We want to add a radio-controlled helicopter to the catalogue that a computer can fly. University control labs and technical colleges are asking for one. A computer on the ground sends it 20 commands a second through the pilot's ordinary transmitter, and a safety pilot can take over. They want aerobatics: inverted hover, flips, and 4 g pull-outs either way up. Their flight models assume a main rotor speed of 1,700 rpm. If the engine quits in the air, the pilot must still be able to land it under control. Flights last ten minutes, outdoors on grass, with fuel and exhaust oil everywhere. It should take a flat landing at 5 g.

It carries 0.3 kg of instruments and radios their data down. One is an inertial unit, 90 x 64 x 25 mm and 75 g, which hates vibration. Leave space beside it for a sensor of 30 x 60 x 25 mm. Use the 91-class glow engine we stock: 14.9 cm3, 2.3 kW at 14,000 rpm, M4 lugs at 52 x 25 mm, crank thread 5/16-24. Starters have a 6 mm hexagon. Servos are the standard 40 x 20 mm case with holes at 48 x 10. With a full tank it stays under 6 kg. With the main blades off it has to go in an estate car: 1.7 m long and 0.5 m high at most.

Plan on 300 a year. It's a premium product, but students will crash it, so the parts that break must be cheap and quick to change. We're a small machine shop. We don't lay up fibre, and there's money for only a handful of small moulds.

# The design

**What the aerobatics ask**

I budget 4.89 kg dry. A tank of 640 ml adds about 0.56 kg, so the craft weighs 5.45 kg, or 53.5 N. A 4 g pull-out needs 214 N of rotor thrust, upright or inverted, so the blades must be symmetric and the pitch range equal both ways. I size the head and frames for 290 N.

**How big a rotor**

At 1,700 rpm (178 rad/s), two blades of 60 mm chord and 785 mm radius give ρcΩ²R³/3 = 375 N per unit of lift coefficient. 4 g then needs a coefficient of 0.57, and 290 N needs 0.77. Blades of 600 mm would need 0.86 for 4 g, too near the stall. Blades of 800 mm would still fit the car, at about 1.6 m, but their drag would take about 760 W at all times instead of 470. I buy 700 mm carbon blades as matched pairs, since the shop lays up no fibre.

Each blade weighs 190 g, with its centre about 435 mm out, and pulls 0.19 × 178² × 0.435 = 2.6 kN. That hangs on an M5 bolt in double shear, at 2,600/(2 × 14.2) = 92 MPa on the thread. The pull runs from grip to grip through an 8 mm hardened spindle in rubber dampers, and never reaches the frames.

**Staying steady between commands**

Twenty commands a second leave 50 ms gaps. Electronic stabilising on roll and pitch would fill them, but it would put a second controller between the lab's commands and the blades. A flybar damps the rotor mechanically and behaves the same every day. It costs height, rods and drag, which I accept. Yaw has no such damper, so a gyro drives the tail servo.

Three servos move the swashplate at points 120 degrees apart. The side ones act through bell cranks of 28 and 32 mm, so a 20 mm horn moves its ball as far as the rear servo's 23 mm horn does directly. At half their peak torque the three lift 79 N. At 19 degrees of pitch a blade, taken as a flat strip, tries to flatten with 0.56 N m, or 22 N at its 25 mm pitch arm. Two make 44 N, even if the flybar carried none of it.

**From engine to rotor, and without the engine**

The crankshaft stands upright, 51 mm ahead of the rotor shaft, so one spur pair does the reduction: 91/11 = 8.27, which gives 1,692 rpm from 14,000. The engine's 1.6 N m become 13.2 N m. A shanked M4 bolt passes that from the 10 mm shaft to the head, at 1,320 N per shear plane, or 105 MPa.

The pinion and the main gear are case-hardened steel. An acetal gear would save 0.17 kg and run dry, but full torque with shocks puts an estimated 90 MPa on its tooth roots, and acetal yields at about 65. Hardened steel stands about 400 there. The teeth push with 291 N, which presses their flanks with 190 × 2.5 × √(291 × 1.12/(10 × 11)) = 818 MPa. Low on the pinion's teeth, with shocks half as high again, that becomes 818 × 1.07 × √1.5 = 1,070, against about 1,500 for long life.

The main gear sits on a roller clutch rated at 17 N m, so the rotor overruns a dead engine. The tail's gear is bolted to the rotor shaft itself, so the tail stays driven on the way down. A centrifugal clutch lets the engine idle with the rotor still.

**Driving a tail 930 mm away**

The tail shaft stands where its rotor, 135 mm in radius, clears the main disc by 10 mm. It turns at 86/18 = 4.78 times rotor speed, about 8,080 rpm. Full engine torque needs 13.2/0.93 = 14 N there, a lift coefficient of 0.7 on the tail blades. I size the structure for 45 N and the drive for 1.2 N m. One piece falls short: the tail's acetal gear, 6 mm wide. Its teeth push with 1,200/9 = 133 N, which by the measure above puts 90 × 133/291 × 10/6 = 69 MPa on their roots with shocks, over the 65. It must become wider before release; in steel it would need grease and a cover too.

A belt on a 17 mm pulley would need 140 N of tension difference for that torque, held by the boom and the tail bearings. An 8 x 7 mm aluminium tube carries it at 29 MPa and pulls on nothing. One bearing halfway would leave spans of 403 mm, which whirl near 7,800 rpm, right at running speed. Two bearings cut the longest span to 290 mm and raise that to about 15,000. Bought steel mitre gears turn the corners.

The boom is a bought carbon tube, 22 x 21 mm. Without its braces, 45 N would stress it to 45 × 783/177 = 199 MPa, against a strength of about 560. The two carbon braces are there for stiffness.

**Frames of two widths**

The 42 mm crankcase and the tank want wide frames, while the shafts want short, stiff bearing blocks. One width of 49 mm throughout would add 21 mm to every block. So the upper frames stand 28 mm apart, the lower ones 49, with 9 mm spacers where they overlap. All four are 1.5 mm 7075, cut by laser, which needs no tooling and makes a cheap spare.

**Legs and instruments**

The height limit leaves room to hang the instruments under the frames, near the balance point and ahead of the exhaust's outlet. The inertial unit lies in a box strapped against 24 mm of foam. The data radio and its battery ride on the right-hand legs. That battery is separate, so a fault in the instruments can't starve the flight controls.

With a full tank the craft balances 15 mm behind the shaft, so the rear strut carries 138/215 of a 5 g landing's 267 N, or 86 N a foot. The struts are moulded nylon channels. If they were 12 mm deep, a craft of 5.9 kg would put 46 MPa on them, and moist nylon yields at 45 or so. At 14 mm they are 1.36 times as strong, and see about 31 MPa.

**Which pieces earn a mould**

Four do: struts, fan, paddles and tail case. The tank is rotationally moulded, in a fifth. Clamps, covers, the fan shroud and the instrument cases are sintered nylon, since their shapes are awkward and 300 a year wouldn't repay tools. The canopy is two vacuum-formed PETG halves, bonded under glass tape and painted. Blocks, levers and grips are milled or turned aluminium.

**Wires and hoses**

A 7.4 V pack in the nose feeds a 6 V regulator and the receiver. Leads to the rear servo, the gyro and the governor's sensor pass out through a grommet in each upper frame and run along the plates in clips. None crosses a moving joint. On loss of signal the receiver closes the throttle and the clutch opens. The fuel hose has a shut-off clip for filling, and a second hose brings exhaust pressure to the tank.

**Building and mending it**

Blocks, gears and shafts go onto the left upper frame, and the right one closes them in. The engine comes up from below, then the lower frames with the tank between them, trays and legs. The boom slides in from behind, the head goes on top, and canopy and blades come last.

Four screws free the canopy. Servos change from outside, because their nuts are bonded behind the frames. With the rotor shaft drawn and one side's servo rod taken off, the main gears slide out sideways.

**Check against the brief**

- **Thrust, 4 g:** not met until the main gears have a cover and the roller clutch is known to stand the shocks. The blades give 290/53.5 = 5.4 g at full pitch, and the steel teeth are strong enough, but holding 4 g takes 0.47 + 1.82 = 2.3 kW, all the engine has. At 5.9 kg it would take 0.47 + 1.82 × (5.9/5.45)^1.5 = 2.5 kW, so even then 4 g can only be a short pull-out fed by the craft's speed, still to be tested in flight.
- **Rotor speed:** the gearing meets it, with 1,692 rpm against 1,700; how well the governor holds that under load is to be tested.
- **Engine-out landing:** the drive allows it; to be tested in flight.
- **Inverted hover, flips, twenty commands a second, the safety pilot's takeover:** to be tested. The takeover switch belongs to the transmitter, which the model doesn't include.
- **Ten minutes:** to be tested; the tank allows 64 ml a minute.
- **Mass:** to be weighed with a full tank. The budget gives 5.45 kg, and I estimate 5.9 if the parts come out heavy.
- **Size:** length met, 1,497 mm against 1,700 with the tail blades level. Height is 434 mm against 500 with the flybar level, but missed when it tilts fully: its paddle then reaches 388 + 330 × sin 20° + 4 = 505 mm. It needs a clip to hold it level in the car, which isn't in the model yet.
- **Instruments:** the 0.3 kg is in the mass budget, and the spare space is 37 x 80 x 28 mm, for a sensor of 30 x 60 x 25. Vibration and the data link are to be tested.
- **Engine, starter and servo fits:** met, with M4 lugs at 52 x 25 mm, a 5/16-24 crank nut, a 6 mm hexagon and servo holes at 48 x 10 mm, for a starter wand up to 11 mm thick; the swashplate's guide pin ends 6 mm from its axis.
- **5 g landing:** to be tested. The rear strut's 31 MPa would become 31 × 5.9/5.45 = 34 in a craft of 5.9 kg, still under the 45 or so at which moist nylon yields. The box, 22 mm off the ground, must stay clear: the sag of the moist legs at 5 g has still to be worked out, and the struts stiffened if it lets the box touch.
- **Fuel and oil:** the painted canopy needs a soak test.
- **Price and spares:** not costed, nor are the five moulds and the canopy's two forms, and no repair has been timed. All three are due before release.

The main gear is still the weakest link. It and the pinion must run in grease under a cover, and that need is missed: the model has no cover over the pair. The gear's teeth pass 0.9 mm from the front mitre gears' cover and reach out through both frames, where the gear must also slide out for repair. A housing that finds room there, opens for the gear and keeps the grease in has to be worked out before release. Without it the grease flies off, grit gets in, and the flanks would scuff at the pinion's 8 m/s. That speed is the same in a hover, so the craft may not be flown yet at any power, and the flight tests above wait for the cover. Shocks half as high again would also put 13.2 × 1.5 = 19.8 N m on the roller clutch, over its rated 17. Before full power is flown it needs a stronger clutch, or a measurement that shows milder shocks. At 45 N on the tail one brace bows elastically and the tail moves an estimated 20 mm, so the braces need a thicker tube. A stalled servo puts an estimated 104 to 157 N on a bell crank's outer bearing, whose static rating is about 112; it must give way to a larger one. With an empty tank the craft balances 12.5 mm behind the shaft, with the battery already as far forward as the nose allows. How much cyclic that, and the 15 mm with a full tank, uses up has to be worked out, and ballast put in the nose if too little is left.

design.py (build123d, millimetres) builds the pieces and their assembly, and ends with product, the parts list, where each made piece names the folder of its shop programs. Its other words: bodies: what moves as one, the first standing still; joins: how the copies of a body hold; joints: a tree, each at 0 in the pose drawn; loops: pins that close a linkage; couples: gears, screws, belts and cables; cables: drawn only; order: each copy with the way it comes from, and how far; show: about six seconds of the product at work; yearly: how many are made in a year; spec: the ratings, loads, sizes and flows of such a product; drives: what moves each axis; tools: tool points with their payload; balances: it walks, flies, swims or balances. Part 1 of 5:

FILE: design.py
"""Autonomous aerobatic helicopter: 90-size glow engine, flybar head, shaft-driven tail, inertial unit and data radio.

Sizes are in the craft's frame: x aft from the main shaft, y to its right, z from the skids to the rotor."""

import math
from bisect import bisect
from collections import defaultdict
from contextlib import contextmanager
from functools import cache

from build123d import *


X, Y, Z = Vector(1, 0, 0), Vector(0, 1, 0), Vector(0, 0, 1)
ON_BASE = (Align.CENTER, Align.CENTER, Align.MIN)

# ---------------------------------------------------------------- standard sizes
CRANK_D = 7.94  # 5/16-24 UNF
PITCH = {2: 0.4, 2.5: 0.45, 3: 0.5, 4: 0.7, 5: 0.8, CRANK_D: 1.058}
CLEAR_M3, CLEAR_M4, CLEAR_M5, CLOSE_M3 = 3.4, 4.5, 5.1, 3.1
PILOT = {2.2: 1.7, 2.9: 2.3}  # pilot holes of the tapping screws
LEAD_IN, PRESS = 0.3, 0.02
DRAFT = 0.6  # of the moulded pieces
SLOPE = math.tan(math.radians(DRAFT))
CAP_HEAD = {2: (3.8, 2, 1.5), 2.5: (4.5, 2.5, 2), 3: (5.5, 3, 2.5), 4: (7, 4, 3), 5: (8.5, 5, 4)}  # ISO 4762: head, height, key
PAN_HEAD = {2.2: (4.2, 1.8), 2.9: (5.5, 2.4)}
LOCK_NUT = {3: (5.5, 2.4, 4), 4: (7, 3.2, 5), 5: (8, 4.7, 6.2)}  # ISO 10511: across flats, hexagon, height
WASHER = {2.5: (2.7, 6, 0.5), 3: (3.2, 7, 0.5)}  # ISO 7089
SPINDLE_WASHER = (5.3, 15, 2)  # DIN 7349
BEARINGS = {"683": (3, 7, 3), "684": (4, 9, 4), "685": (5, 11, 5), "688": (8, 16, 5), "MR117": (7, 11, 3), "MR148": (8, 14, 4),
            "6800": (10, 19, 5), "6801": (12, 21, 5), "6900": (10, 22, 6), "6702": (15, 21, 4), "6705": (25, 32, 4)}  # bore, outside, width
BONDED, BOND = ("683", "MR117", "6705"), 0.02  # no shoulder backs these against their load: retaining compound fills that play
SEAT = {name: outside + (BOND if name in BONDED else -0.012) for name, (_, outside, _) in BEARINGS.items()}  # the others N7
JOURNAL, SHIM = 5 - BOND, 0.5  # a 685 is pressed by its outer ring only, and bonded to its journal
BALL_D, BALL_FOOT, BALL_NECK, LINK_REACH, ROD_D = 5, 5.5, 3.5, 16, 2.5  # swivel ball links on M2 screws and M2.5 rods
LINK_EYE, LINK_BAND = (8, 2.4), 1.7  # outside, width; between its flared mouths the eye bears on this band, and swivels 36 degrees
LONG_HUB = 13.5  # of a lever whose balls stand off its plane: its two bearings stand apart against their moment
SERVO_BODY, SERVO_AXIS, SERVO_DEPTH, SERVO_TOP, SERVO_FLANGE = (40, 20), 10, 27, 10, 2.5  # standard servo case
SERVO_HOLES = [(SERVO_AXIS + i * 24, j * 5) for i in (-1, 1) for j in (-1, 1)]  # 48 x 10
HORN_FACE, NUT_PLATE = 16, (6, 17, 4)
SERVO_LUG_HOLE, SERVO_RUBBER, EYELET = 4.5, 1, (3.6, 0.5)  # the lugs float in grommets; outside and flange of the eyelet in each
LUG_STACK = SERVO_FLANGE + 2 * SERVO_RUBBER

# ---------------------------------------------------------------- main stations
HEIGHT, SPINDLE_Z, FLYBAR_Z, WASHOUT_Z, SWASH_Z, BOOM_Z = 434, 415, 388, 343, 316, 211
TAIL_X = 930
ROTOR_AZIMUTH = 42

# ---------------------------------------------------------------- stacked side frames
PLATE, THIN_PLATE = 2, 1.5
UPPER_IN, LOWER_IN = 14, 24.5
UPPER_OUT, LOWER_OUT = UPPER_IN + THIN_PLATE, LOWER_IN + THIN_PLATE
FRAME_BOTTOM, FRAME_TOP = 80, 284
UPPER_OUTLINE = [(-18, 167), (128, 167), (131, 184), (149, 191), (149, 228), (134, 248), (112, 288), (56, 288), (48, FRAME_TOP), (-66, FRAME_TOP),
                 (-134, 277), (-182, 250), (-182, 170), (-160, 170), (-160, 191), (-78, 191), (-78, 206.5), (-47, 206.5), (-47, 232), (47, 232),
                 (47, 206), (14, 206), (14, 190), (-18, 190)]  # ahead of the shaft
LOWER_OUTLINE = [(-200, FRAME_BOTTOM), (116, FRAME_BOTTOM), (125, 170), (125, 186), (112, 193), (30, 193), (20, 188), (-26, 188), (-26, 166), (-35, 166),
                 (-35, 92), (-158, 92), (-158, 192), (-288, 192), (-319, 134), (-319, 122), (-218, 102)]  # nose
NOSE_WINDOWS = [[(-228, 140), (-228, 179), (-282, 179), (-302, 140)], [(-178, 110), (-178, 132), (-230, 132), (-230, 115)]]
GLOW_SOCKET, GLOW_SOCKET_D = (-166, 118), 5  # in the left frame, just behind the canopy's edge
BOOM_WINDOWS, BOOM_WINDOW_HEIGHT = {1: (69, 127), -1: (86, 127)}, 20  # from x, to x
BOOM_SLOT = (104, 200, 28, 12)  # x, z, length, height: opens each window below the boom
SPARE_HOLES = [(133, 202), (135, 234)]
GEAR_GATE = [(16, 183.5, 200), (22, 225, 241.5)]  # width, from z, to z: with the shaft drawn, the main gears slide out sideways
CABLE_WAY, CABLE_WAY_D = (-152, 215), 17
FRAME_TIES = [(-171, 178), (119, 176)]  # the upper and lower frames are screwed together here
NOSE_TIE = (-171, 240)
TRAY_SIZE, TRAY_PITCH, TRAY_PAD = (110, 44), 68, 3
TRAYS = [(-277, 132), (-238, 192)]  # battery and receiver: x, underside
BATTERY_X = -299  # as far forward as the nose allows: the craft balances 12.5 behind the shaft
BAR_SIZE, BAR_HOLES = (10, 8), 10
BOTTOM_PLATE = (-133, 102)
STANDOFF_D = 6

# ---------------------------------------------------------------- landing gear
TRACK, SKID_Z, SKID_D, SKID_WALL = 250, 7, 10, 1
SKID_REAR, SKID_STRAIGHT, SKID_BEND_R, SKID_BEND, SKID_TOE = 118, 292, 40, 29, 34
STRUT_X = (-123, 92)
STRUT_THICK, STRUT_TIP, STRUT_TAPER, STRUT_WIDTH, STRUT_SHOULDER, SLEEVE_D, SLEEVE_LENGTH = 14, 7, 31, 18, 36, 14, 30
STRUT_WALL, STRUT_BOSS, SLEEVE_BORE = 3.4, 8, SKID_D + 0.4  # a channel, open toward the ground
STRUT_TOP = FRAME_BOTTOM - PLATE
STRUT_CROWN = STRUT_TOP - STRUT_TIP / 2
LEG_ANGLE = math.degrees(math.atan2(STRUT_CROWN - SKID_Z, TRACK / 2 - STRUT_SHOULDER))
LEG_LENGTH = math.hypot(STRUT_CROWN - SKID_Z, TRACK / 2 - STRUT_SHOULDER)

# ---------------------------------------------------------------- gears, module 1
PINION_TEETH, MAIN_TEETH, PINION_SHIFT = 11, 91, 0.4
TAIL_GEAR_TEETH, COUNTER_TEETH = 86, 18
BACKLASH = 0.1
ENGINE_X = -(PINION_TEETH + MAIN_TEETH) / 2
COUNTER_X = (TAIL_GEAR_TEETH + COUNTER_TEETH) / 2
MITRE_TEETH, MITRE_MODULE, MITRE_TOE, MITRE_BACK, MITRE_PIN, MITRE_PLAY = 16, 1.25, 7, 16, 13.2, 0.2
MITRE_ROOM, COVER_WALL = 11.5, 1.2  # each pair runs in grease: the radius that its cover leaves free, and the cover's wall
MAIN_GEAR_Z, MAIN_GEAR_WIDTH, MAIN_WEB, HUB_SCREW_R = 209, 10, 4, 16.5
TAIL_GEAR_Z, TAIL_GEAR_WIDTH, GEAR_BOLT_Z = 224, 6, 235.5
GEAR_BOLT, GEAR_FLATS = (4, 26, 18), 20  # diameter, length, plain shank; across the flats of the tail gear's hub
SLEEVE_TOP_D, SLEEVE_HOLE = BEARINGS["6702"][0], GEAR_BOLT[0] + 0.1

# ---------------------------------------------------------------- bearing blocks: length, height, half pitch of the screws
MAIN_BLOCK, SMALL_BLOCK, CLUTCH_BLOCK = (32, 8, 12), (25, 7, 8.5), (34, 8, 13.5)
CLUTCH_TOWER, CLUTCH_WAIST = 28, 25  # the clutch block is two such blocks in one piece: overall height, length between them
LOWER_BLOCK_Z, MIDDLE_BLOCK_Z, TOP_BLOCK_Z = 176, 241, 276
COUNTER_BLOCK_Z, STARTER_BLOCK_Z, CLUTCH_BLOCK_Z = (188, 235), 262, 233
SHAFT_D, SHAFT_BOTTOM, SHAFT_TOP, HEAD_BOLT_Z, COLLAR_HOLES = 10, 178, 375, 368, 3.8

# ---------------------------------------------------------------- engine, fan and clutch
CYLINDER_Z, CARB_X, CARB_Z, THROTTLE_ARM, THROTTLE_FACE = 114, -34, 148, 14, 42
FUEL_NIPPLE, FUEL_WAY = Vector(CARB_X, 19, CARB_Z - CYLINDER_Z), Vector(1, 0.8, -0.3).normalized()
LUG_HOLES = (26, 12.5)  # the 52 x 25 M4 pattern of a 91 helicopter engine
LUG_FACE, MOUNT_STEP, MOUNT_BACK, MOUNT_HEIGHT = 4, 15.5, 28, 40
MOUNT_POST, MOUNT_ENDS, MOUNT_SCREWS = (9, 10), (-31, 41), (-26, 5, 36)  # section of its two posts; heights from the cylinder's axis
MOUNT_SCREW_X = MOUNT_BACK - MOUNT_POST[0] / 2
EXHAUST_X, EXHAUST_BOLT, EXHAUST_FACE, MUFFLER_Y, MUFFLER_D = -32, 14, 22, -84, 44
FAN_HUB_Z, FAN_Z, FAN_D, FAN_DISC, FAN_BLADES, FAN_SCREW_R, CLUTCH_SCREW_R = 168, 178, 61, 2, 10, 14.6, 12.3
FAN_BLADE_Z, FAN_ROOT, FAN_EYE = (-8.5, 6.5), 0.8, 48  # blades on both faces of the disc draw through floor and lid: 1990 mm2 for a duct of 2120
SHROUD_R, SHROUD_WALL, SHROUD_FLOOR, SHROUD_TOP, DUCT_HALF, DUCT_X, DUCT_BOTTOM = 33.5, 1.5, 167, 185.5, 28, (-105, -54), 96
SHROUD_EARS = [(-111, 145), (22, 160)]  # x from the crankshaft, z
SHROUD_SCREWS = [(x, s * 23.5) for x in (-100.5, -45) for s in (1, -1)]
CLUTCH_Z, CLUTCH_D, CLUTCH_THICK, SHOE_SLIT_R, SHOE_ARC, SHOE_SLIT = 191.5, 43.7, 7, 17, 150, 2
SHOE_HINGE, SHOE_HINGE_HOLE = 1.8, 5
BELL_Z, BELL_MAGNET_R, PINION_Z, STARTER_Z = 192, 19, 198, 185.5

# ---------------------------------------------------------------- tank, 640 ml
TANK_X, TANK_Z, TANK_SIZE, TANK_WALL, TANK_CORNER, TANK_EDGE = 40, 132, (110, 102, 66), 2.5, 12, 8
TANK_BELLY = 4  # the part between the frames is larger than their windows
TANK_OUTLET_Y, TANK_VENT, TANK_PORT, CLUNK_HOSE = 35, (6, 35), 9, 76
TANK_GAP, EDGING_LEG, EDGING_WALL = 1.5, 3, 1  # rubber edging fills the gap in the windows
FUEL_CLIP_AT, FUEL_CLIP_SIZE = (-52, 38, 137), (16, 8, 15)

# ---------------------------------------------------------------- swashplate and its controls
SWASH_R, SWASH_DROP, INNER_BALL_R, MIXER_BALL_R = 44, 9.5, 24, 32
GUIDE_X, GUIDE_SCREWS, GUIDE_TOP, GUIDE_BALL, GUIDE_BOSS = -41, (-37, -25), 326, 6, 29
CRANK_PIVOT, CRANK_INPUT, LEVER_THICK, CRANK_Y = (10, 266), 28, 6, 28.5
CRANK_SPACER = CRANK_Y - LONG_HUB / 2 - UPPER_OUT
CRANK_OUTPUT = CRANK_PIVOT[0] + SWASH_R / 2
CYCLIC_X, CYCLIC_HORN, REAR_HORN, TAIL_HORN, THROTTLE_HORN = -90, 20, 23, 9, 17
TAIL_SERVO, THROTTLE_SERVO_X = (95, 176), -185
SHORT_ROD, MIXER_ROD, SERVO_ROD, ROD_THREAD, FLYBAR_THREAD = 26, 83, 82, 10, 34
GYRO_X, GYRO_Z, GYRO_SCREWS, GYRO_PLATFORM, GYRO_STRAP = 91, 288, 9, (32, 10), (6, 12)  # platform: length, height; strap: y, width
GYRO_SEAT = GYRO_Z + TRAY_PAD
SWITCH_AT, GOVERNOR_AT = (-143, 247), (-195, -LOWER_OUT, 145)

# ---------------------------------------------------------------- rotor head; x along the spindle, y along the flybar
HEAD_HALF, HEAD_THICK, HEAD_BOTTOM, YOKE_D, YOKE_HALF, YOKE_TOP = 13.5, 16, 360, 22, 21, 10
DAMPER, RUBBER_SQUEEZE = (14, 8), 0.4  # outside, length
GUIDE_PIN = (6.8, -5)
HEAD_SLIT, HEAD_PINCH, HEAD_BOLT = (1, 21), (9.5, 371), (4, 25, 14)  # width, height; x, z; diameter, length, plain shank
SEESAW_SIZE, SEESAW_HORN, SEESAW_REACH = (17.5, 26, 12), 3.5, 31.5
# Each mixer turns on its grip's pitch arm, on the spindle's teeter line, so that flapping leaves the pitch alone.
# A degree of flybar teeter gives 0.50 degree of blade pitch, a degree of swashplate tilt 0.71, a millimetre of collective 1.27.
PITCH_R, MIXER_SWASH, MIXER_FLYBAR, DOUBLE_LINK = 25, 17, 21, 28
MIXER_Y = PITCH_R + BALL_FOOT + LEVER_THICK / 2
SEESAW_BALL_X = SEESAW_SIZE[0] / 2 + BALL_FOOT
SEESAW_BALL = PITCH_R + math.sqrt(DOUBLE_LINK**2 - (SPINDLE_Z - FLYBAR_Z) ** 2 - (MIXER_FLYBAR - SEESAW_BALL_X) ** 2)
WASHOUT_BASE, WASHOUT_LINK, CONTROL_BALL = (18, 21, 12), 15, 29
FLYBAR_D, FLYBAR_LENGTH, PADDLE_ROOT, PADDLE_SPAN, PADDLE_CHORD, PADDLE_THICK = 4, 520, 230, 100, 52, 8.5
PADDLE_POCKETS, PADDLE_RIBS, PADDLE_WEB, PADDLE_RIM, PADDLE_FILM = (-10.5, 26), (20, 37, 57, 77), 2, 3.5, 0.2  # across the chord, along the span
GRIP_X, GRIP_FLAT, GRIP_ARM_SCREWS, FORK_START, FORK_HEIGHT = 23.5, 10.2, (31.5, 41.5), 58, 26
BLADE_EDGE, ROOT_PAD = 0.8, 18
BLADE_BOLT_X, BLADE_LENGTH, BLADE_CHORD, BLADE_THICK, ROOT_THICK, ROOT_R, BLADE_AXIS = 85, 700, 60, 8.5, 14, 15, 0.28
FORK_PLAY = 0.2  # lets a blade's root in; its bolt then draws the cheeks onto it

# ---------------------------------------------------------------- boom and tail
BOOM_D, BOOM_BORE, CLAMP_X, CLAMP_LENGTH, CLAMP_BOLT, CLAMP_NIP = 22, 21, (79, 140), 14, 14.5, 0.08
PLUG_FLANGE, PLUG_SCREW = 2, 8
BOOM_FRONT, BOOM_REAR = COUNTER_X + MITRE_BACK + PLUG_FLANGE, TAIL_X - MITRE_BACK - PLUG_FLANGE
LOCATOR = MITRE_BACK + PLUG_SCREW  # from each apex to the screw that sets the depth of mesh and keys the boom
TUBE_D, TUBE_BORE, TUBE_INSET, TUBE_PIN, TUBE_BEARINGS = 8, 7, 18, 5, (350, 640)
TUBE_LENGTH = BOOM_REAR - BOOM_FRONT - 2 * TUBE_INSET
BRACE_FRONT, BRACE_REAR_X, BRACE_D, BRACE_BORE, BRACE_EYE, BRACE_LUG, BRACE_SOCKET = (109, 88), 717, 6, 4, 5, 10.5, (10, 30)
BRACE_RUN = Vector(BRACE_REAR_X - BRACE_FRONT[0], BRACE_LUG - LOWER_OUT, BOOM_Z - CLAMP_BOLT - BRACE_FRONT[1])
ROD_GUIDE_X, PUSHROD_D, PUSHROD_BORE, PUSHROD_LENGTH, PUSHROD_LAP = 360, 4, 2.6, 765, 16.5
STABILISER_Z, STABILISER_SCREWS = 15, (4, 9)
STABILISER = [(-16, 0), (-14, 16), (9, 63), (27, 63), (19, 16), (19, 0)]  # right half, from the brace bolt
STABILISER_WINDOW = [(-6, 20), (12, 58), (21, 58), (14, 20)]
FIN_OUTLINE = [(-71, 9), (-69, -12), (22, -162), (41, -160), (2, -24), (13, -4), (10, 22), (41, 55), (-17, 49)]  # from the tail shaft
FIN_WINDOWS = [[(-54, -21), (14, -133), (24, -124), (-6, -25)], [(-42, 24), (4, 22), (27, 48), (-14, 44)]]
CASE_FRONT, CASE_BLOCK, CASE_LEFT, CASE_RIGHT, CASE_BOLTS, CASE_PINCH, TAIL_PLATE = -64, (-30, -18), -13, 16, (-24, 14), (-46, 16), 6
TAIL_CRANK_PIVOT, TAIL_CRANK_DROP, CASE_END_R, CASE_DRAFT = (-36, 33), 22, 13.5, 1
CASE_CORE, CASE_SEAT = BOOM_D - 0.4, BOOM_D - 0.04  # the boom's seat, as moulded and as reamed
CASE_WALL, CASE_BOSS, CASE_SLIT, CASE_EAR, CASE_NUT, CRANK_LUG = 2, 7.5, 2, (3.6, 21), 7, 9  # ear: half thickness, height; y of the pinch nut
CRANK_LUG_Z = LONG_HUB - LEVER_THICK / 2 + SHIM - TAIL_CRANK_DROP
SLIDER_BALL, SLIDER_STUD = 13, (3.5, 3.5)  # so near its shaft, the slider cocks only at a friction of 0.65; the stud's foot and thread
TAIL_HUB_Y, TAIL_SHAFT, TAIL_ARM, TAIL_LINK_R, TAIL_LINK = 58, (-20, 64), 11, 12, 16
TAIL_SEAT = BEARINGS["684"][1] + BOND
LINK_PIN, LINK_PIN_PLAY, LINK_SLOT, PITCH_YOKE_THICK = (2.5, 8), 0.03, 3.4, 5  # the links are reamed, and turn on solid dowels
TAIL_BOLT_R, TAIL_RADIUS, TAIL_CHORD, TAIL_ROOT, TAIL_ROOT_R = 30, 135, 28, 5, 5.5
TAIL_GRIP_D, TAIL_GRIP_ROOT, TAIL_FORK, TAIL_FORK_START, TAIL_ARM_ROOT = 13, 6.5, 5.75, 23.5, 6

# ---------------------------------------------------------------- canopy
# x, keel, crown, half width, height of the widest line, fullness above it, fullness below it
CANOPY_ROWS = [(-432, 169.5, 174.5, 2.2, 172, 2, 2), (-400, 150, 194, 16, 171, 2, 2), (-360, 128, 218, 32, 170, 2, 2.2), (-310, 104, 247, 49, 169, 2, 2.5),
               (-250, 81, 278, 63, 171, 2.1, 2.9), (-190, 68, 304, 70, 177, 2.2, 3.5), (-130, 62, 323, 73.5, 187, 2.4, 3.6), (-70, 62, 333, 73.5, 200, 2.7, 3.6),
               (0, 62, 342, 72, 215, 3.1, 3.6), (70, 62, 344, 67, 228, 3.1, 3.6), (140, 62, 344, 64, 240, 3.1, 3.6)]
CANOPY_WALL, CANOPY_DRAFT = 1, 4
CANOPY_CHIN = [(-143, 52), (-148, 70), (-163, 82), (-174, 95), (-176, 110), (-172, 126), (-145, 162), (-118, 181), (-87, 195), (-10, 223), (77, 257), (118, 277)]
CANOPY_TIP = (123, 284)
CANOPY_SHOULDER = [(118, 290), (66, 302), (4, 316), (-40, 321), (-72, 326), (-88, 340)]
CANOPY_SLOT = (-132, 246, 40, 16)  # x, z, length, height: reaches the switch
BLISTER = (-13, 61, 260, 62, 18)  # centre, half length, radius: clears the bell cranks
DENT_ROWS = [(-315, 143, -2), (-290, 136, 0.2), (-265, 130, 2.2), (-240, 127, 4), (-215, 125, 5), (-190, 124, 5.5), (-165, 123, 5), (-140, 122, 2.5), (-115, 121, -2)]  # x, z, depth
DENT_R = 22
CANOPY_POSTS = [(-194, 98, 63.5), (68, 280, 67.5)]  # x, z, y of the pad
SEAM_TAPE, SEAM_RESIN, SEAMS = (20, 0.3), 0.1, {"Keel": (-1, -390, -155), "Crown": (1, -390, -90)}  # width, thickness; up or down, from x, to x
GROMMET_INSIDE, GROMMET_OUTSIDE, GROMMET_HOLE = 4.9, 2, 7

# ---------------------------------------------------------------- instruments
BOX_X, BOX_Z, BOX_SIZE, BOX_WALL, BOX_PORTS = -16, 22, (144, 84, 32), 1.6, (-2, 22)
FOAM_SIZE = (136, 72, FRAME_BOTTOM - PLATE - BOX_Z - BOX_SIZE[2])
STRAP_X, STRAP_WIDTH, STRAP_THICK = (-54, 36), 20, 1.2
IMU_SIZE = (90, 64, 25)
RADIO_ROWS = [(-34, 10, 9), (-26, 20.5, 17.5), (-17, 22.5, 20.5), (17, 22.5, 20.5), (27, 20, 15.5), (39, 8, 7.5)]  # down the leg, half width, height
RADIO_LEG = 62  # distance down the leg
RADIO_WALL, RADIO_SEAM, RADIO_FLARE, RADIO_PEGS, RADIO_PEG = 1.5, 4.5, 0.9, (-27.6, 29), (2.5, 2)  # flare: floor over rim; the lid's pegs: places, size
BOARD_SIZE, BOARD_THICK, BOARD_HOLES, BOARD_Z = (38, 50), 1.6, [(-15.5, -21.5), (15.5, 21.5)], 5
SMALL_PACK, SMALL_PACK_EDGE, SMALL_PACK_LEG, FLIGHT_PACK = (20, 64, 14), 5, 64, (105, 43, 22)
PACK_LEADS = Vector(SMALL_PACK[0] / 2, -22, 7)
# Cloth tape round the right legs: distance down the leg, and how far it stands off the leg's outer face
WRAP_THICK, LEG_WRAP, PACK_WRAP = 0.5, [(10, 0), (80, 0), (101, 0)], [(10, 0), (20, 0.5), (27, 4), (32, 12.5), (36, 14), (58, 14), (80, 14), (92, 14), (96, 12.5), (99, 7), (101, 0)]
BOARD_HOLE_D, BOARD_SOCKET_X, BOARD_SOCKETS = 2.4, 14, (8.5, 0, -9.1)
AERIAL_AT, AERIAL_WAY, TIE_Y, TIE_WIDTH = Vector(-20.5, 31, 9), (0.1, 0.4, 0.9), 14.5, 4.8
THIN_TIE, THIN_TIE_LEG, TIE_TAIL = 2.5, 27, (32, 235)  # width, distance down the leg; length and angle of its tail
REGULATOR_SIZE, RECEIVER_SIZE, GOVERNOR_SIZE, GYRO_SIZE, SWITCH_SIZE = (42, 32, 14), (48, 36, 15), (46, 28, 14), (28, 27, 21), (14, 30, 13)
CLIPS, CLIP_SIZE = [(-50, 274, 1), (-100, 211, 1), (-50, 274, -1), (-82, 274, -1)], (8, 8.5, 8)  # x, z, side
PLUGS, PLUG_DEPTH = {"Servo plug": (8, 2.6), "Power plug": (10, 5)}, 7

# ---------------------------------------------------------------- turned pieces: (diameter, length) steps outside and inside, from z = 0
MAIN_SHAFT = [(SHAFT_D, SHAFT_TOP - SHAFT_BOTTOM)], []
COLLAR = [(13, 0.5), (18, 6.5)], [(SHAFT_D + 0.02, 7)]
SLEEVE = [(12, 15), (14, 17), (SLEEVE_TOP_D, 24), (12, 1)], [(SHAFT_D + 0.02, 57)]
HUB_SPACER = [(13, 1), (14.5, 9)], [(12.1, 10)]
ONE_WAY_HUB = [(26, 17), (40, 4), (25.96, 6)], [(SEAT["6801"], 5), (19.97, 17), (SEAT["6702"], 5)]  # R6 for the roller clutch
MAIN_GEAR = [(MAIN_TEETH + 2 - 2 * PINION_SHIFT, MAIN_GEAR_WIDTH)], [(80, MAIN_GEAR_WIDTH - MAIN_WEB), (26, MAIN_WEB)]
TAIL_GEAR = [(17, 3.9), (TAIL_GEAR_TEETH + 2, TAIL_GEAR_WIDTH), (22, 10)], [(SLEEVE_TOP_D + 0.02, 19.9)]
COUNTERSHAFT = [(JOURNAL, 34.3), (COUNTER_TEETH + 2, 6.7), (7, 4), (JOURNAL, 5)], []
# pilot in the clutch, knurl for the bell, teeth, neck for the hob, shoulder, journal
PINION = [(8, 4.5), (8.53, 6), (PINION_TEETH + 2 + 2 * PINION_SHIFT, 12.5), (9.2, 10.5), (12, 1.5), (10 - BOND, CLUTCH_TOWER)], [(5.3, 35 + CLUTCH_TOWER)]
BELL = [(49, 13.5), (15, 3)], [(46, 10.5), (8.5, 6)]
LINER = [(45.96, 10.5)], [(44, 10.5)]
CLUTCH = [(18.46, CLUTCH_Z - STARTER_Z), (CLUTCH_D, CLUTCH_THICK), (18, 3.5)], [(10 - PRESS, 12), (12, 0.5), (SEAT["MR148"], 4)]
FAN_HUB = [(22.9, 12), (36, 11.5)], [(CRANK_D + 0.01, 10), (18.5, 13.5)]
STARTER_SHAFT = [(6, 12), (5, 80.5)], []
STARTER_COUPLING = [(7, 0.5), (12, 11.5), (7.2, 14)], []
FRAME_SPACER = [(7, LOWER_IN - UPPER_OUT)], [(3.2, LOWER_IN - UPPER_OUT)]
STANDOFF = [(STANDOFF_D, 2 * UPPER_IN)], []
CRANK_POST = [(8, CRANK_SPACER - 1), (4.5, 1)], [(3.1, CRANK_SPACER)]
LEVER_SPACER = [(4.5, LONG_HUB - 2 * BEARINGS["683"][2])], [(CLOSE_M3, LONG_HUB - 2 * BEARINGS["683"][2])]
RADIUS_BUSH = [(7, 7.9), (4.95, 6.2)], [(3.1, 14.1)]
SWASH_INNER = [(25 - BOND, 4), (27, 4), (55, 7.5)], [(17.5, 8.5), (19 - PRESS, 7)]
SPINDLE = [(8, 109)], []
SPINDLE_SPACER = [(10.8, GRIP_X - YOKE_HALF)], [(8.05, GRIP_X - YOKE_HALF)]
GRIP = [(22, 24), ((22, 30), 9), (30, 39.5)], [(SEAT["688"], 5), (12, 15.5), (SEAT["688"], 52)]
BUTTON = [(12, 6), ((12, 30), 1.5), (30, 1.5)], [(3.2, 5.8), (6, 3.2)]
O_RING, O_RING_GROOVE = (17.5, 2), (3.5, 3)  # bore, cord; from, width
CARRIER = [(BOOM_BORE - 0.2, 10)], [(12.5, 3), (SEAT["MR148"], 7)]
BOOM_PLUG = [(BOOM_D - 0.1, PLUG_FLANGE), (BOOM_BORE - 0.05, 14)], [(SEAT["685"], 5), (8.5, 6), (SEAT["685"], 5)]
DRIVE_CUP = [(JOURNAL, 25), (7, 0.5), (11.5, 13.5)], [(0, 28), (8.1, 11)]
TUBE_PLUG = [(TUBE_BORE - 0.1, 16)], []
TAIL_SHAFT_STEPS = [(5, TAIL_SHAFT[1] - TAIL_SHAFT[0])], []
TAIL_SPACER = [(7, MITRE_TOE - CASE_LEFT + THIN_PLATE)], [(5.1, MITRE_TOE - CASE_LEFT + THIN_PLATE)]
TAIL_HUB = [(4, 14.5), (5.8, 1), (12, 11), (5.8, 1), (4, 14.5)], []
SLIDER_BUSH = [(8.4, 1), (7 - BOND, 16)], [(5.05, 17)]
POST_THREAD, COUPLING_BORE, CUP_SLOT = 7.5, (5.05, 9.5), (2.1, 31)
SET_FLAT, STARTER_FLAT, TAIL_FLAT = 2, (85.5, 91.5), [TAIL_HUB_Y - TAIL_SHAFT[0] + z for z in (-3, 3)]  # flats for set screws
FRONT_POST = [(7, CANOPY_POSTS[0][2] - CANOPY_WALL - GROMMET_INSIDE - LOWER_OUT)], []
REAR_POST = [(7, CANOPY_POSTS[1][2] - CANOPY_WALL - GROMMET_INSIDE - UPPER_OUT)], []


# ================================================================ sketches and features that many pieces use
def spot(at, z=Z, x=None):
    """A place whose z and x axes point the given ways."""
    return Location(Plane(Vector(at), x_dir=x, z_dir=z))


def polar(r, degrees, z=0.0):
    return Vector(r * math.cos(math.radians(degrees)), r * math.sin(math.radians(degrees)), z)


def rounded(points, radius):
    """A polygon with round corners."""
    if sum(a[0] * b[1] - b[0] * a[1] for a, b in zip(points, [*points[1:], points[0]])) < 0:
        points = points[::-1]
    with BuildSketch(mode=Mode.PRIVATE) as face:
        Polygon(*points, align=None)
        if radius:
            fillet(face.vertices(), radius)
    return face.sketch


def turned_outline(outside, inside, edge=LEAD_IN):
    """The (r, z) corners of a turned section, with a chamfer on each square outer corner."""
    def run(steps):
        z, points = 0, []
        for d, length in steps:
            first, last = d if isinstance(d, tuple) else (d, d)
            points += [(first / 2, z), (last / 2, z + length)]
            z += length
        return points

    ring = run(outside) + run(inside or [(0, sum(length for _, length in outside))])[::-1]
    ring = [Vector(p) for p, q in zip(ring, ring[1:] + ring[:1]) if math.dist(p, q) > 1e-6]
    points = []
    for before, p, after in zip(ring[-1:] + ring, ring, ring[1:] + ring[:1]):
        a, b = p - before, after - p
        size = min(edge, a.length / 4, b.length / 4)
        square = p.X > 0 and size > 0.12 and a.normalized().cross(b.normalized()).Z > 0.99
        points += [p - a.normalized() * size, p + b.normalized() * size] if square else [p]
    return [(round(p.X, 4), round(p.Y, 4)) for p in points]


def turned(outside, inside=(), edge=LEAD_IN, start=0.0):
    """That section in the XZ plane, ready to revolve."""
    with BuildSketch(Plane.XZ, mode=Mode.PRIVATE) as face:
        Polygon(*[(r, z + start) for r, z in turned_outline(outside, inside, edge)], align=None)
    return face.sketch


def boss(d, at, way, length, mode=Mode.ADD):
    with Locations(spot(at, way)):
        Cylinder(d / 2, length, align=ON_BASE, mode=mode)


def hole(d, at, way, depth):
    boss(d, at, way, depth, Mode.SUBTRACT)


def drafted(d, at, way, length, mode=Mode.ADD):
    """A moulded boss or hole, which narrows along its way."""
    with Locations(spot(at, way)):
        Cone(d / 2, d / 2 - length * SLOPE, length, align=ON_BASE, mode=mode)


def seat(d, at, way, depth):
    """A bore with a lead-in."""
    hole(d, at, way, depth)
    with Locations(spot(at, way)):
        Cone(d / 2 + LEAD_IN, d / 2, LEAD_IN, align=ON_BASE, mode=Mode.SUBTRACT)


def tapped(d, at, way, depth):
    """A blind thread, with the core hole running on."""
    hole(d, at, way, depth)
    hole(d - PITCH[d], at, way, depth + 3 * PITCH[d])


def reamed(d, at, way, depth):
    """A blind reamed hole, with the drilled hole running on."""
    hole(d, at, way, depth)
    hole(d - 0.2, at, way, depth + 0.6)


def block(xs, ys, zs, mode=Mode.ADD):
    """A box between two x, two y and two z."""
    with Locations((sum(xs) / 2, sum(ys) / 2, sum(zs) / 2)):
        Box(*(abs(b - a) for a, b in (xs, ys, zs)), mode=mode)


def around(half):
    return -half, half


def flank(teeth, module, shift, backlash):
    """(radius, half angle) at the root, in the middle and at the tip of an involute flank of 20 degrees."""
    angle, pitch_r = math.radians(20), module * teeth / 2
    base_r = pitch_r * math.cos(angle)
    at_pitch = (module * (math.pi / 2 + 2 * shift * math.tan(angle)) - backlash) / (2 * pitch_r)
    root_r, tip_r = pitch_r + module * (shift - 1.25), pitch_r + module * (shift + 1)
    rolled = lambda r: math.acos(min(base_r / r, 1))
    half = lambda r: at_pitch + math.tan(angle) - angle - math.tan(rolled(r)) + rolled(r)
    start_r = max(root_r, base_r)
    return root_r, [(r, math.degrees(half(r))) for r in (start_r, (start_r + tip_r) / 2, tip_r)]


def gear_outline(teeth, shift=0.0):
    """A spur gear of module 1 with a tooth on +x."""
    root_r, points = flank(teeth, 1, shift, BACKLASH)
    step, edges = 360 / teeth, []
    for k in range(teeth):
        rising, falling, following = ([polar(r, a * step + sign * half) for r, half in points] for a, sign in ((k, -1), (k, 1), (k + 1, -1)))
        roots = [polar(root_r, k * step + points[0][1]), polar(root_r, (k + 1) * step - points[0][1])] if points[0][0] > root_r else []
        gap = [falling[0], *roots, following[0]]
        edges += [Edge.make_three_point_arc(*rising), Edge.make_line(rising[2], falling[2]), Edge.make_three_point_arc(*falling[::-1])]
        edges += [Edge.make_line(a, b) for a, b in zip(gap, gap[1:])]
    return Face(Wire(edges))


def toothed(steps, index, teeth, shift=0.0):
    """A gear's turned steps with the toothed one cut down to the roots, and that step's outline and length."""
    outside, inside = steps
    core = [(teeth + 2 * shift - 2.6, length) if k == index else (d, length) for k, (d, length) in enumerate(outside)]
    return turned(core, inside), Pos(0, 0, sum(length for _, length in outside[:index])) * gear_outline(teeth, shift), outside[index][1]


def faired(rows, x):
    """The sizes at x, on curves that pass through the rows and never overshoot them."""
    rates = [[(v - u) / (b[0] - a[0]) for u, v in zip(a, b)] for a, b in zip(rows, rows[1:])]
    slopes = [rates[0], *([2 * p * q / (p + q) if p * q > 0 else 0 for p, q in zip(a, b)] for a, b in zip(rates, rates[1:])), rates[-1]]
    k = min(max(bisect([r[0] for r in rows], x) - 1, 0), len(rows) - 2)
    h = rows[k + 1][0] - rows[k][0]
    t = (x - rows[k][0]) / h
    return [(1 + 2 * t) * (1 - t) ** 2 * a + t * (1 - t) ** 2 * h * p + t * t * (3 - 2 * t) * b + t * t * (t - 1) * h * q
            for a, b, p, q in zip(rows[k], rows[k + 1], slopes[k], slopes[k + 1])][1:]


def wall_across(rows, x, wall):
    """What a wall takes from each of those sizes; more where the skin slants."""
    return [wall * math.hypot(1, b - a) for a, b in zip(faired(rows, x - 0.5), faired(rows, x + 0.5))]


def aerofoil(x, nose, tail, thick, edge=0.9):
    """A symmetric NACA section across x, from its nose to its blunt tail along y."""
    ts = [(k / 10) ** 2 for k in range(11)]
    half = lambda t: 5 * thick * (0.2969 * t**0.5 - 0.126 * t - 0.3516 * t**2 + 0.2843 * t**3 - 0.1036 * t**4) + t**3 * edge / 2
    upper = [Vector(x, nose + t * (tail - nose), half(t)) for t in ts]
    points = upper[::-1] + [Vector(p.X, p.Y, -p.Z) for p in upper[1:]]
    return Face(Wire([Edge.make_spline(points, parameters=list(range(len(points)))), Edge.make_line(points[-1], points[0])]))


def lever(ends, radius=3):
    """A lever's outline: a hub round its two 683 bearings, and arms to (x, y, end radius)."""
    with BuildSketch(mode=Mode.PRIVATE) as face:
        Circle(5.5)
        for x, y, r in ends:
            with Locations(Location((x / 2, y / 2), math.degrees(math.atan2(y, x)))):
                SlotCenterToCenter(math.hypot(x, y), 2 * r)
        inner = [v for v in face.vertices() if abs(math.hypot(v.X, v.Y) - 5.5) < 0.01 and min(abs(abs(v.X) - r) * abs(abs(v.Y) - r) for *_, r in ends) < 0.01]
        fillet(inner, radius)
    return face.sketch


def long_hub(below=LEVER_THICK / 2):
    """Raises a lever's hub from that far below its plane, and bores it for both bearings."""
    boss(11, Z * -below, Z, LONG_HUB)
    seat(SEAT["683"], Z * (LONG_HUB - below), -Z, LONG_HUB)


# ================================================================ frames
def servo_opening(x, z, along):
    """Cuts a servo's window and screw holes into the sketch; along: the way its body lies from the output."""
    with Locations((x + along * SERVO_AXIS, z)):
        RectangleRounded(SERVO_BODY[0] + 1.6, SERVO_BODY[1] + 1.6, 1.6, mode=Mode.SUBTRACT)
    with Locations(*[(x + along * u, z + v) for u, v in SERVO_HOLES]):
        Circle(3.2 / 2, mode=Mode.SUBTRACT)


def gear_gate():
    for width, bottom, top in GEAR_GATE:
        with Locations((0, (bottom + top) / 2)):
            RectangleRounded(width, top - bottom, 3, mode=Mode.SUBTRACT)


def tank_window(grown):
    with BuildSketch(mode=Mode.PRIVATE) as window:
        RectangleRounded(TANK_SIZE[0] + 2 * grown, TANK_SIZE[2] + 2 * grown, TANK_CORNER + grown)
    return Pos(TANK_X, TANK_Z) * window.sketch


def block_holes(x, z, size):
    return [(x + s * size[2], z + size[1] / 2) for s in (-1, 1)]


CLUTCH_LEVELS = (0, CLUTCH_TOWER - CLUTCH_BLOCK[1])
STACK_HOLES = block_holes(0, LOWER_BLOCK_Z, MAIN_BLOCK) + FRAME_TIES
BLOCK_HOLES = [*block_holes(0, MIDDLE_BLOCK_Z, MAIN_BLOCK), *block_holes(0, TOP_BLOCK_Z, MAIN_BLOCK),
               *(p for z in CLUTCH_LEVELS for p in block_holes(ENGINE_X, CLUTCH_BLOCK_Z + z, CLUTCH_BLOCK)),
               *block_holes(ENGINE_X, STARTER_BLOCK_Z, SMALL_BLOCK), NOSE_TIE]
COUNTER_HOLES = [p for z in COUNTER_BLOCK_Z for p in block_holes(COUNTER_X, z, SMALL_BLOCK)]
PLASTIC_HOLES = [(x, FRAME_TOP - 4) for x in GUIDE_SCREWS] + [(GYRO_X + s * GYRO_SCREWS, GYRO_Z - 5) for s in (-1, 1)]
CLAMP_HOLES = [(x, BOOM_Z + s * CLAMP_BOLT) for x in CLAMP_X for s in (-1, 1)]
BARS = [(x, FRAME_BOTTOM + BAR_SIZE[1] / 2) for x in STRUT_X] + [(x + s * TRAY_PITCH / 2, z - BAR_SIZE[1] / 2) for x, z in TRAYS for s in (-1, 1)]
MOUNT_HOLES = [(ENGINE_X + MOUNT_SCREW_X, CYLINDER_Z + z) for z in MOUNT_SCREWS]
CYCLIC_Z = {s: CRANK_PIVOT[1] - CRANK_INPUT + s * CYCLIC_HORN for s in (1, -1)}
THROTTLE_SERVO_Z = CARB_Z - THROTTLE_ARM + THROTTLE_HORN
TAIL_BALL = (TAIL_SERVO[0], TAIL_SERVO[1] + TAIL_HORN)


def upper_frame(side):
    with BuildPart() as frame:
        with BuildSketch():
            add(rounded(UPPER_OUTLINE, 3))
            front, rear = BOOM_WINDOWS[side]
            with Locations(((front + rear) / 2, BOOM_Z)):
                RectangleRounded(rear - front, BOOM_WINDOW_HEIGHT, 7, mode=Mode.SUBTRACT)
            with Locations(BOOM_SLOT[:2]):
                RectangleRounded(*BOOM_SLOT[2:], 2, mode=Mode.SUBTRACT)
            gear_gate()
            with Locations(CABLE_WAY):
                Circle(CABLE_WAY_D / 2, mode=Mode.SUBTRACT)
            with Locations(*STACK_HOLES, *BLOCK_HOLES, *PLASTIC_HOLES, *CLAMP_HOLES, *SPARE_HOLES, CRANK_PIVOT, CANOPY_POSTS[1][:2]):
                Circle(CLEAR_M3 / 2, mode=Mode.SUBTRACT)
            with Locations(*COUNTER_HOLES, *[(COUNTER_X + LOCATOR, BOOM_Z)] * (side < 0)):
                Circle(CLOSE_M3 / 2, mode=Mode.SUBTRACT)
            servo_opening(CYCLIC_X, CYCLIC_Z[side], -1)
            if side < 0:  # rear swash servo, and the notch for the tail servo
                servo_opening(SWASH_R + REAR_HORN, CRANK_PIVOT[1], 1)
                with Locations((TAIL_SERVO[0] + 3, TAIL_SERVO[1] - 1)):
                    RectangleRounded(32, 30, 3, mode=Mode.SUBTRACT)
            else:
                with Locations((SWASH_R, CRANK_PIVOT[1]), TAIL_BALL):  # reach the balls of the rear and the tail servo
                    Circle(4, mode=Mode.SUBTRACT)
        extrude(amount=THIN_PLATE)
    return frame.part


def lower_frame(side):
    with BuildPart() as frame:
        with BuildSketch():
            add(rounded(LOWER_OUTLINE, 3))
            for window in NOSE_WINDOWS:
                add(rounded(window, 6), mode=Mode.SUBTRACT)
            add(tank_window(TANK_GAP), mode=Mode.SUBTRACT)
            gear_gate()
            with Locations(*[(x, FRAME_BOTTOM - 2) for x in STRAP_X]):
                RectangleRounded(STRAP_WIDTH + 4, 8, 1.6, mode=Mode.SUBTRACT)
            with Locations(*STACK_HOLES, *BARS, BRACE_FRONT, CANOPY_POSTS[0][:2], *[(ENGINE_X + x, z) for x, z in SHROUD_EARS]):
                Circle(CLEAR_M3 / 2, mode=Mode.SUBTRACT)
            with Locations(*MOUNT_HOLES):
                Circle(CLEAR_M4 / 2, mode=Mode.SUBTRACT)
            if side > 0:
                servo_opening(THROTTLE_SERVO_X, THROTTLE_SERVO_Z, -1)
                with Locations(TAIL_BALL):  # reaches the tail servo's ball
                    Circle(CLEAR_M4 / 2, mode=Mode.SUBTRACT)
            else:
                servo_opening(*TAIL_SERVO, -1)
                with Locations((TAIL_SERVO[0] - 15, TANK_Z + TANK_SIZE[2] / 2)):
                    RectangleRounded(31.6, 16, 1.6, mode=Mode.SUBTRACT)
                with Locations(GLOW_SOCKET):
                    Circle(GLOW_SOCKET_D / 2 + 0.1, mode=Mode.SUBTRACT)
        extrude(amount=THIN_PLATE)
    return frame.part


def make_right_upper_frame():
    return upper_frame(1)


def make_left_upper_frame():
    return upper_frame(-1)


def make_right_lower_frame():
    return lower_frame(1)


def make_left_lower_frame():
    return lower_frame(-1)


def make_bottom_plate():
    front, rear = BOX_X - BOX_SIZE[0] / 2 - 4, BOX_X + BOX_SIZE[0] / 2
    half = [(BOTTOM_PLATE[0], LOWER_OUT), (front - 10, LOWER_OUT), (front, BOX_SIZE[1] / 2), (rear, BOX_SIZE[1] / 2), (rear + 10, LOWER_OUT), (BOTTOM_PLATE[1], LOWER_OUT)]
    with BuildPart() as plate:
        with BuildSketch():
            add(rounded(half + [(x, -y) for x, y in half[::-1]], 4))
            with Locations((-102, 0), (70, 0)):  # cooling air and cables
                RectangleRounded(18, 34, 5, mode=Mode.SUBTRACT)
            with Locations(*[(x, s * BAR_HOLES) for x in STRUT_X for s in (-1, 1)]):
                Circle(CLEAR_M3 / 2, mode=Mode.SUBTRACT)
        extrude(amount=PLATE)
    return plate.part


def make_tray():
    with BuildPart() as tray:
        with BuildSketch():
            RectangleRounded(*TRAY_SIZE, 5)
            with GridLocations(TRAY_PITCH, 2 * BAR_HOLES, 2, 2):
                Circle(CLEAR_M3 / 2, mode=Mode.SUBTRACT)
        extrude(amount=PLATE)
    return tray.part


def make_cross_bar():
    with BuildPart() as bar:
        Box(2 * LOWER_IN, *BAR_SIZE)
        for s in (-1, 1):
            tapped(3, X * s * LOWER_IN, X * -s, 7.5)
            hole(3, (s * BAR_HOLES, 0, BAR_SIZE[1] / 2), -Z, BAR_SIZE[1])
    return bar.part


def make_frame_spacer():
    with BuildPart() as spacer:
        revolve(turned(*FRAME_SPACER), Axis.Z)
    return spacer.part


def make_standoff():
    with BuildPart() as standoff:
        revolve(turned(*STANDOFF), Axis.Z)
        tapped(3, (0, 0, 0), Z, 9.5)
        tapped(3, Z * 2 * UPPER_IN, -Z, 9.5)
    return standoff.part


def bearing_block(size, bearing):
    # Between the upper frames; the lip under its seat backs the outer ring
    length, height, screws = size
    _, outside, width = BEARINGS[bearing]
    with BuildPart() as part:
        with BuildSketch():
            RectangleRounded(length, 2 * UPPER_IN, 1)
        extrude(amount=height)
        hole(outside - 3, (0, 0, 0), Z, height)
        seat(SEAT[bearing], Z * height, -Z, width)
        for x in (-screws, screws):
            for s in (-1, 1):
                tapped(3, (x, s * UPPER_IN, height / 2), Y * -s, 9)
    return part.part


def make_main_block():
    return bearing_block(MAIN_BLOCK, "6800")


def make_small_block():
    return bearing_block(SMALL_BLOCK, "685")

def make_clutch_block():
    # Two 6900 bearings, 22 apart: without help from the clutch's pilot, full torque puts 620 N on the lower one, half its static rating
    length, height, _ = CLUTCH_BLOCK
    _, outside, width = BEARINGS["6900"]
    with BuildPart() as part:
        with BuildSketch(Plane.XZ):
            Rectangle(length, CLUTCH_TOWER, align=(Align.CENTER, Align.MIN))
            with Locations(*[(x, CLUTCH_TOWER / 2) for x in around(length / 2)]):
                RectangleRounded(length - CLUTCH_WAIST, CLUTCH_TOWER - 2 * height, 4.3, mode=Mode.SUBTRACT)
        extrude(amount=UPPER_IN, both=True)
        hole(outside - 2.5, (0, 0, 0), Z, CLUTCH_TOWER)
        seat(SEAT["6900"], Z * CLUTCH_TOWER, -Z, width)
        seat(SEAT["6900"], (0, 0, 0), Z, width)
        for x, z in (p for level in CLUTCH_LEVELS for p in block_holes(0, level, CLUTCH_BLOCK)):
            for s in (-1, 1):
                tapped(3, (x, s * UPPER_IN, z), Y * -s, 9)
    return part.part


def make_nut_plate():  # behind a servo's flange
    with BuildPart() as plate:
        Box(*NUT_PLATE, align=ON_BASE)
        for y in {y for _, y in SERVO_HOLES}:
            hole(3, (0, y, 0), Z, NUT_PLATE[2])
    return plate.part


def make_gyro_platform():
    with BuildPart() as platform:
        block(around(GYRO_PLATFORM[0] / 2), around(UPPER_IN), (-GYRO_PLATFORM[1], 0))
        block(around(4.5), around(UPPER_IN), (-GYRO_PLATFORM[1], -3), Mode.SUBTRACT)
        for x in around(GYRO_SCREWS):
            hole(PILOT[2.9], (x, -UPPER_IN, -5), Y, 2 * UPPER_IN)
    return platform.part


def make_swash_guide():  # a ball on the swashplate's pin runs in its upright bore
    height = GUIDE_TOP - FRAME_TOP
    with BuildPart() as guide:
        block((GUIDE_X - 3, GUIDE_SCREWS[1] + 5), around(UPPER_IN), (-8, 0))
        with BuildSketch(Plane.YZ.offset(GUIDE_X)):
            add(rounded([(-10, -4), (10, -4), (6.5, height), (-6.5, height)], 2))
        extrude(amount=2.4, both=True)
        hole(GUIDE_BALL + 0.2, (GUIDE_X, 0, height), -Z, height - 1)
        for x in GUIDE_SCREWS:
            hole(PILOT[2.9], (x, -UPPER_IN, -4), Y, 2 * UPPER_IN)
    return guide.part


# ================================================================ landing gear
def strut_bow(top, under):
    """Seen from the front: what lies between two depths under the strut's outer face. Its legs taper to the feet."""
    foot, knee = Vector(TRACK / 2, SKID_Z), Vector(STRUT_SHOULDER, STRUT_CROWN)
    down, out, mitre = polar(1, -LEG_ANGLE), polar(1, 90 - LEG_ANGLE), Vector(math.tan(math.radians(LEG_ANGLE / 2)), 1)
    above, below = STRUT_TIP / 2 - top, STRUT_TIP / 2 - under
    half = [knee + mitre * above, foot + out * above, foot + out * (below + STRUT_THICK - STRUT_TIP), foot - down * STRUT_TAPER + out * below, knee + mitre * below]
    with BuildSketch(mode=Mode.PRIVATE) as bow:
        add(rounded([(p.X, p.Y) for p in half] + [(-p.X, p.Y) for p in half[::-1]], 0))
        fillet([v for v in bow.vertices() if abs(v.X) < TRACK / 4], 20)
    return Plane.YZ * bow.sketch


def strut_body(inset, under):
    """The bow between its drafted flanks, with round outer edges."""
    foot, crown = (STRUT_WIDTH / 2 - inset - z * SLOPE for z in (0, FRAME_BOTTOM))
    with BuildPart(mode=Mode.PRIVATE) as body:
        extrude(strut_bow(inset, under), STRUT_WIDTH, both=True)
        extrude(Plane.XZ * rounded([(-foot, 0), (foot, 0), (crown, FRAME_BOTTOM), (-crown, FRAME_BOTTOM)], 0), TRACK, both=True, mode=Mode.INTERSECT)
        fillet([edge for face in body.faces() if face.normal_at().Z > 0.5 for edge in face.edges() if abs(edge.center().X) > 1], 1 if inset else 2)
    return body.part


def make_strut():
    end = (TRACK - SLEEVE_D) / 2
    with BuildPart(mode=Mode.PRIVATE) as channel:
        add(strut_body(STRUT_WALL, STRUT_THICK + 1))
        with BuildSketch():
            Rectangle(2 * STRUT_WIDTH, 2 * end)
        extrude(amount=FRAME_BOTTOM, taper=2, mode=Mode.INTERSECT)
    with BuildPart() as strut:
        add(strut_body(0, STRUT_THICK))
        add(channel.part, mode=Mode.SUBTRACT)
        for s in (-1, 1):
            foot = Vector(0, s * TRACK / 2, SKID_Z)
            drafted(CLEAR_M3, (0, s * BAR_HOLES, STRUT_TOP - STRUT_WALL), Z, STRUT_WALL, Mode.SUBTRACT)
            boss(SLEEVE_D, foot - X * SLEEVE_LENGTH / 2, X, SLEEVE_LENGTH)
            drafted(STRUT_BOSS + 0.2, foot, Z, 11)
            for way in (X, -X):
                drafted(SLEEVE_BORE, foot - way * SLEEVE_LENGTH / 2, way, SLEEVE_LENGTH / 2, Mode.SUBTRACT)
            hole(3.2, foot, Z, 11)
            hole(4, foot + Z * 11, -Z, 4)
    return strut.part


SKID_KNEE = Vector(-SKID_STRAIGHT - SKID_BEND_R * math.sin(math.radians(SKID_BEND)), 0, SKID_BEND_R * (1 - math.cos(math.radians(SKID_BEND))))
SKID_TOE_WAY = Vector(-math.cos(math.radians(SKID_BEND)), 0, math.sin(math.radians(SKID_BEND)))


def make_skid():
    with BuildPart() as skid:
        with BuildLine() as path:
            Line((0, 0, 0), X * -SKID_STRAIGHT)
            TangentArc(X * -SKID_STRAIGHT, SKID_KNEE, tangent=-X)
            Line(SKID_KNEE, SKID_KNEE + SKID_TOE_WAY * SKID_TOE)
        with BuildSketch(Plane.YZ):
            Circle(SKID_D / 2)
            Circle(SKID_D / 2 - SKID_WALL, mode=Mode.SUBTRACT)
        sweep(path=path.line)
    return skid.part


# ================================================================ engine mount, fan and clutch
def make_engine_mount():
    """A cradle for the crankcase between two tall posts: it is also the bulkhead that ties the lower frames together."""
    half = [(LUG_FACE, 21.8), (LUG_FACE, 31), (MOUNT_STEP, 31), (MOUNT_STEP, LOWER_IN), (MOUNT_BACK, LOWER_IN)]
    with BuildPart() as mount:
        with BuildSketch():
            add(rounded([(x, -y) for x, y in half] + half[::-1], 0))
            Circle(22, mode=Mode.SUBTRACT)
        extrude(amount=MOUNT_HEIGHT / 2, both=True)
        for s in (-1, 1):
            block((MOUNT_BACK - MOUNT_POST[0], MOUNT_BACK), (s * (LOWER_IN - MOUNT_POST[1]), s * LOWER_IN), MOUNT_ENDS)
            for t in (-1, 1):
                hole(4, (LUG_FACE, s * LUG_HOLES[0], t * LUG_HOLES[1]), X, MOUNT_STEP - LUG_FACE)
            for z in MOUNT_SCREWS:
                tapped(4, (MOUNT_SCREW_X, s * LOWER_IN, z), Y * -s, MOUNT_POST[1])
    return mount.part


def shroud_plan(inset):
    with BuildSketch(mode=Mode.PRIVATE) as plan:
        Circle(SHROUD_R - inset)
        with Locations(((DUCT_X[0] + inset) / 2, 0)):
            RectangleRounded(-DUCT_X[0] - inset, 2 * (DUCT_HALF - inset), 4 - inset)
    return plan.sketch


def make_fan_shroud():
    with BuildPart() as shroud:
        extrude(Pos(0, 0, SHROUD_FLOOR) * shroud_plan(0), SHROUD_TOP - SHROUD_FLOOR)
        for inset, mode, top in ((0, Mode.ADD, SHROUD_FLOOR), (SHROUD_WALL, Mode.SUBTRACT, SHROUD_TOP)):
            with BuildSketch(Plane.XY.offset(DUCT_BOTTOM)):
                with Locations((sum(DUCT_X) / 2, 0)):
                    RectangleRounded(DUCT_X[1] - DUCT_X[0] - 2 * inset, 2 * (DUCT_HALF - inset), 4 - inset)
            extrude(amount=top - DUCT_BOTTOM, mode=mode)
        extrude(Pos(0, 0, SHROUD_FLOOR + SHROUD_WALL) * shroud_plan(SHROUD_WALL), SHROUD_TOP, mode=Mode.SUBTRACT)
        hole(FAN_EYE, Z * SHROUD_FLOOR, Z, SHROUD_WALL)
        with BuildSketch(Plane.YZ.offset(DUCT_X[1])):  # opening for the cylinder
            with Locations((0, DUCT_BOTTOM)):
                SlotCenterToCenter(2 * (CYLINDER_Z - DUCT_BOTTOM), 48, rotation=90)
        extrude(amount=-2 * SHROUD_WALL, mode=Mode.SUBTRACT)
        hole(12, (DUCT_X[0], 0, CYLINDER_Z), X, SHROUD_WALL)  # glow plug
        (front, front_z), (rear, rear_z) = SHROUD_EARS
        block((front - 4, DUCT_X[0] + 1), around(LOWER_IN), (front_z - 4, front_z + 4))
        block((rear - 3.5, rear + 3.5), around(LOWER_IN), (rear_z - 4, SHROUD_FLOOR + 1))
        for x, z in SHROUD_EARS:
            hole(PILOT[2.9], (x, -LOWER_IN, z), Y, 2 * LOWER_IN)
        for x, y in SHROUD_SCREWS:
            boss(7, (x, y, SHROUD_TOP), -Z, 9)
            hole(PILOT[2.2], (x, y, SHROUD_TOP), -Z, 9)
    return shroud.part


def make_shroud_lid():
    with BuildPart() as lid:
        extrude(shroud_plan(0), SHROUD_WALL)
        hole(FAN_EYE, (0, 0, 0), Z, SHROUD_WALL)
        for x, y in SHROUD_SCREWS:
            hole(2.5, (x, y, 0), Z, SHROUD_WALL)
    return lid.part


def make_fan():
    low, high = FAN_BLADE_Z
    with BuildPart() as fan:
        revolve(turned([(FAN_D, FAN_DISC)], [(FAN_HUB[0][0][0] + 0.2, FAN_DISC)]), Axis.Z)
        with BuildSketch(Plane.XY.offset(FAN_DISC / 2)) as blades:
            with PolarLocations(24.1, FAN_BLADES):
                SlotOverall(11, 1.6, rotation=25)
        extrude(amount=high - FAN_DISC / 2, taper=DRAFT)
        extrude(blades.sketch, FAN_DISC / 2 - low, dir=-Z, taper=DRAFT)
        faces = fan.faces().filter_by(Axis.Z).sort_by(SortBy.AREA)[-2:]
        fillet([edge for face in faces for root in face.inner_wires() if len(root.edges()) > 1 for edge in root.edges()], FAN_ROOT)
        for y in around(FAN_SCREW_R):
            hole(CLEAR_M3, (0, y, 0), Z, FAN_DISC)
    return fan.part


def make_fan_hub():
    with BuildPart() as hub:
        revolve(turned(*FAN_HUB), Axis.Z)
        for s in (-1, 1):
            tapped(3, (s * CLUTCH_SCREW_R, 0, CLUTCH_Z - FAN_HUB_Z), -Z, 6.5)
            tapped(3, (0, s * FAN_SCREW_R, FAN_Z + FAN_DISC - FAN_HUB_Z), Z, 7)
    return hub.part


SHOE_HINGES = [polar(CLUTCH_D / 2 - SHOE_HINGE - SHOE_HINGE_HOLE / 2, tip - SHOE_ARC) for tip in (0, 180)]


def make_clutch():
    """Two shoes, their tips leading, swing out on thin hinges and meet the liner at about 5500 rpm; at 14000 they hold 7 N m."""
    with BuildPart() as clutch:
        revolve(turned(*CLUTCH, start=STARTER_Z - CLUTCH_Z), Axis.Z)
        with BuildSketch():
            for tip in (0, 180):
                with BuildLine(mode=Mode.PRIVATE) as slit:
                    CenterArc((0, 0), SHOE_SLIT_R, tip - SHOE_ARC, SHOE_ARC)
                SlotArc(slit.line.edge(), SHOE_SLIT)
                with Locations(Location(polar(SHOE_SLIT_R + 4, tip), tip)):
                    SlotCenterToCenter(8, SHOE_SLIT)
        extrude(amount=CLUTCH_THICK, mode=Mode.SUBTRACT)
        for at in SHOE_HINGES:
            hole(SHOE_HINGE_HOLE, at, Z, CLUTCH_THICK)
        for x in around(CLUTCH_SCREW_R):
            hole(CLEAR_M3, (x, 0, 0), Z, CLUTCH_THICK)
    return clutch.part
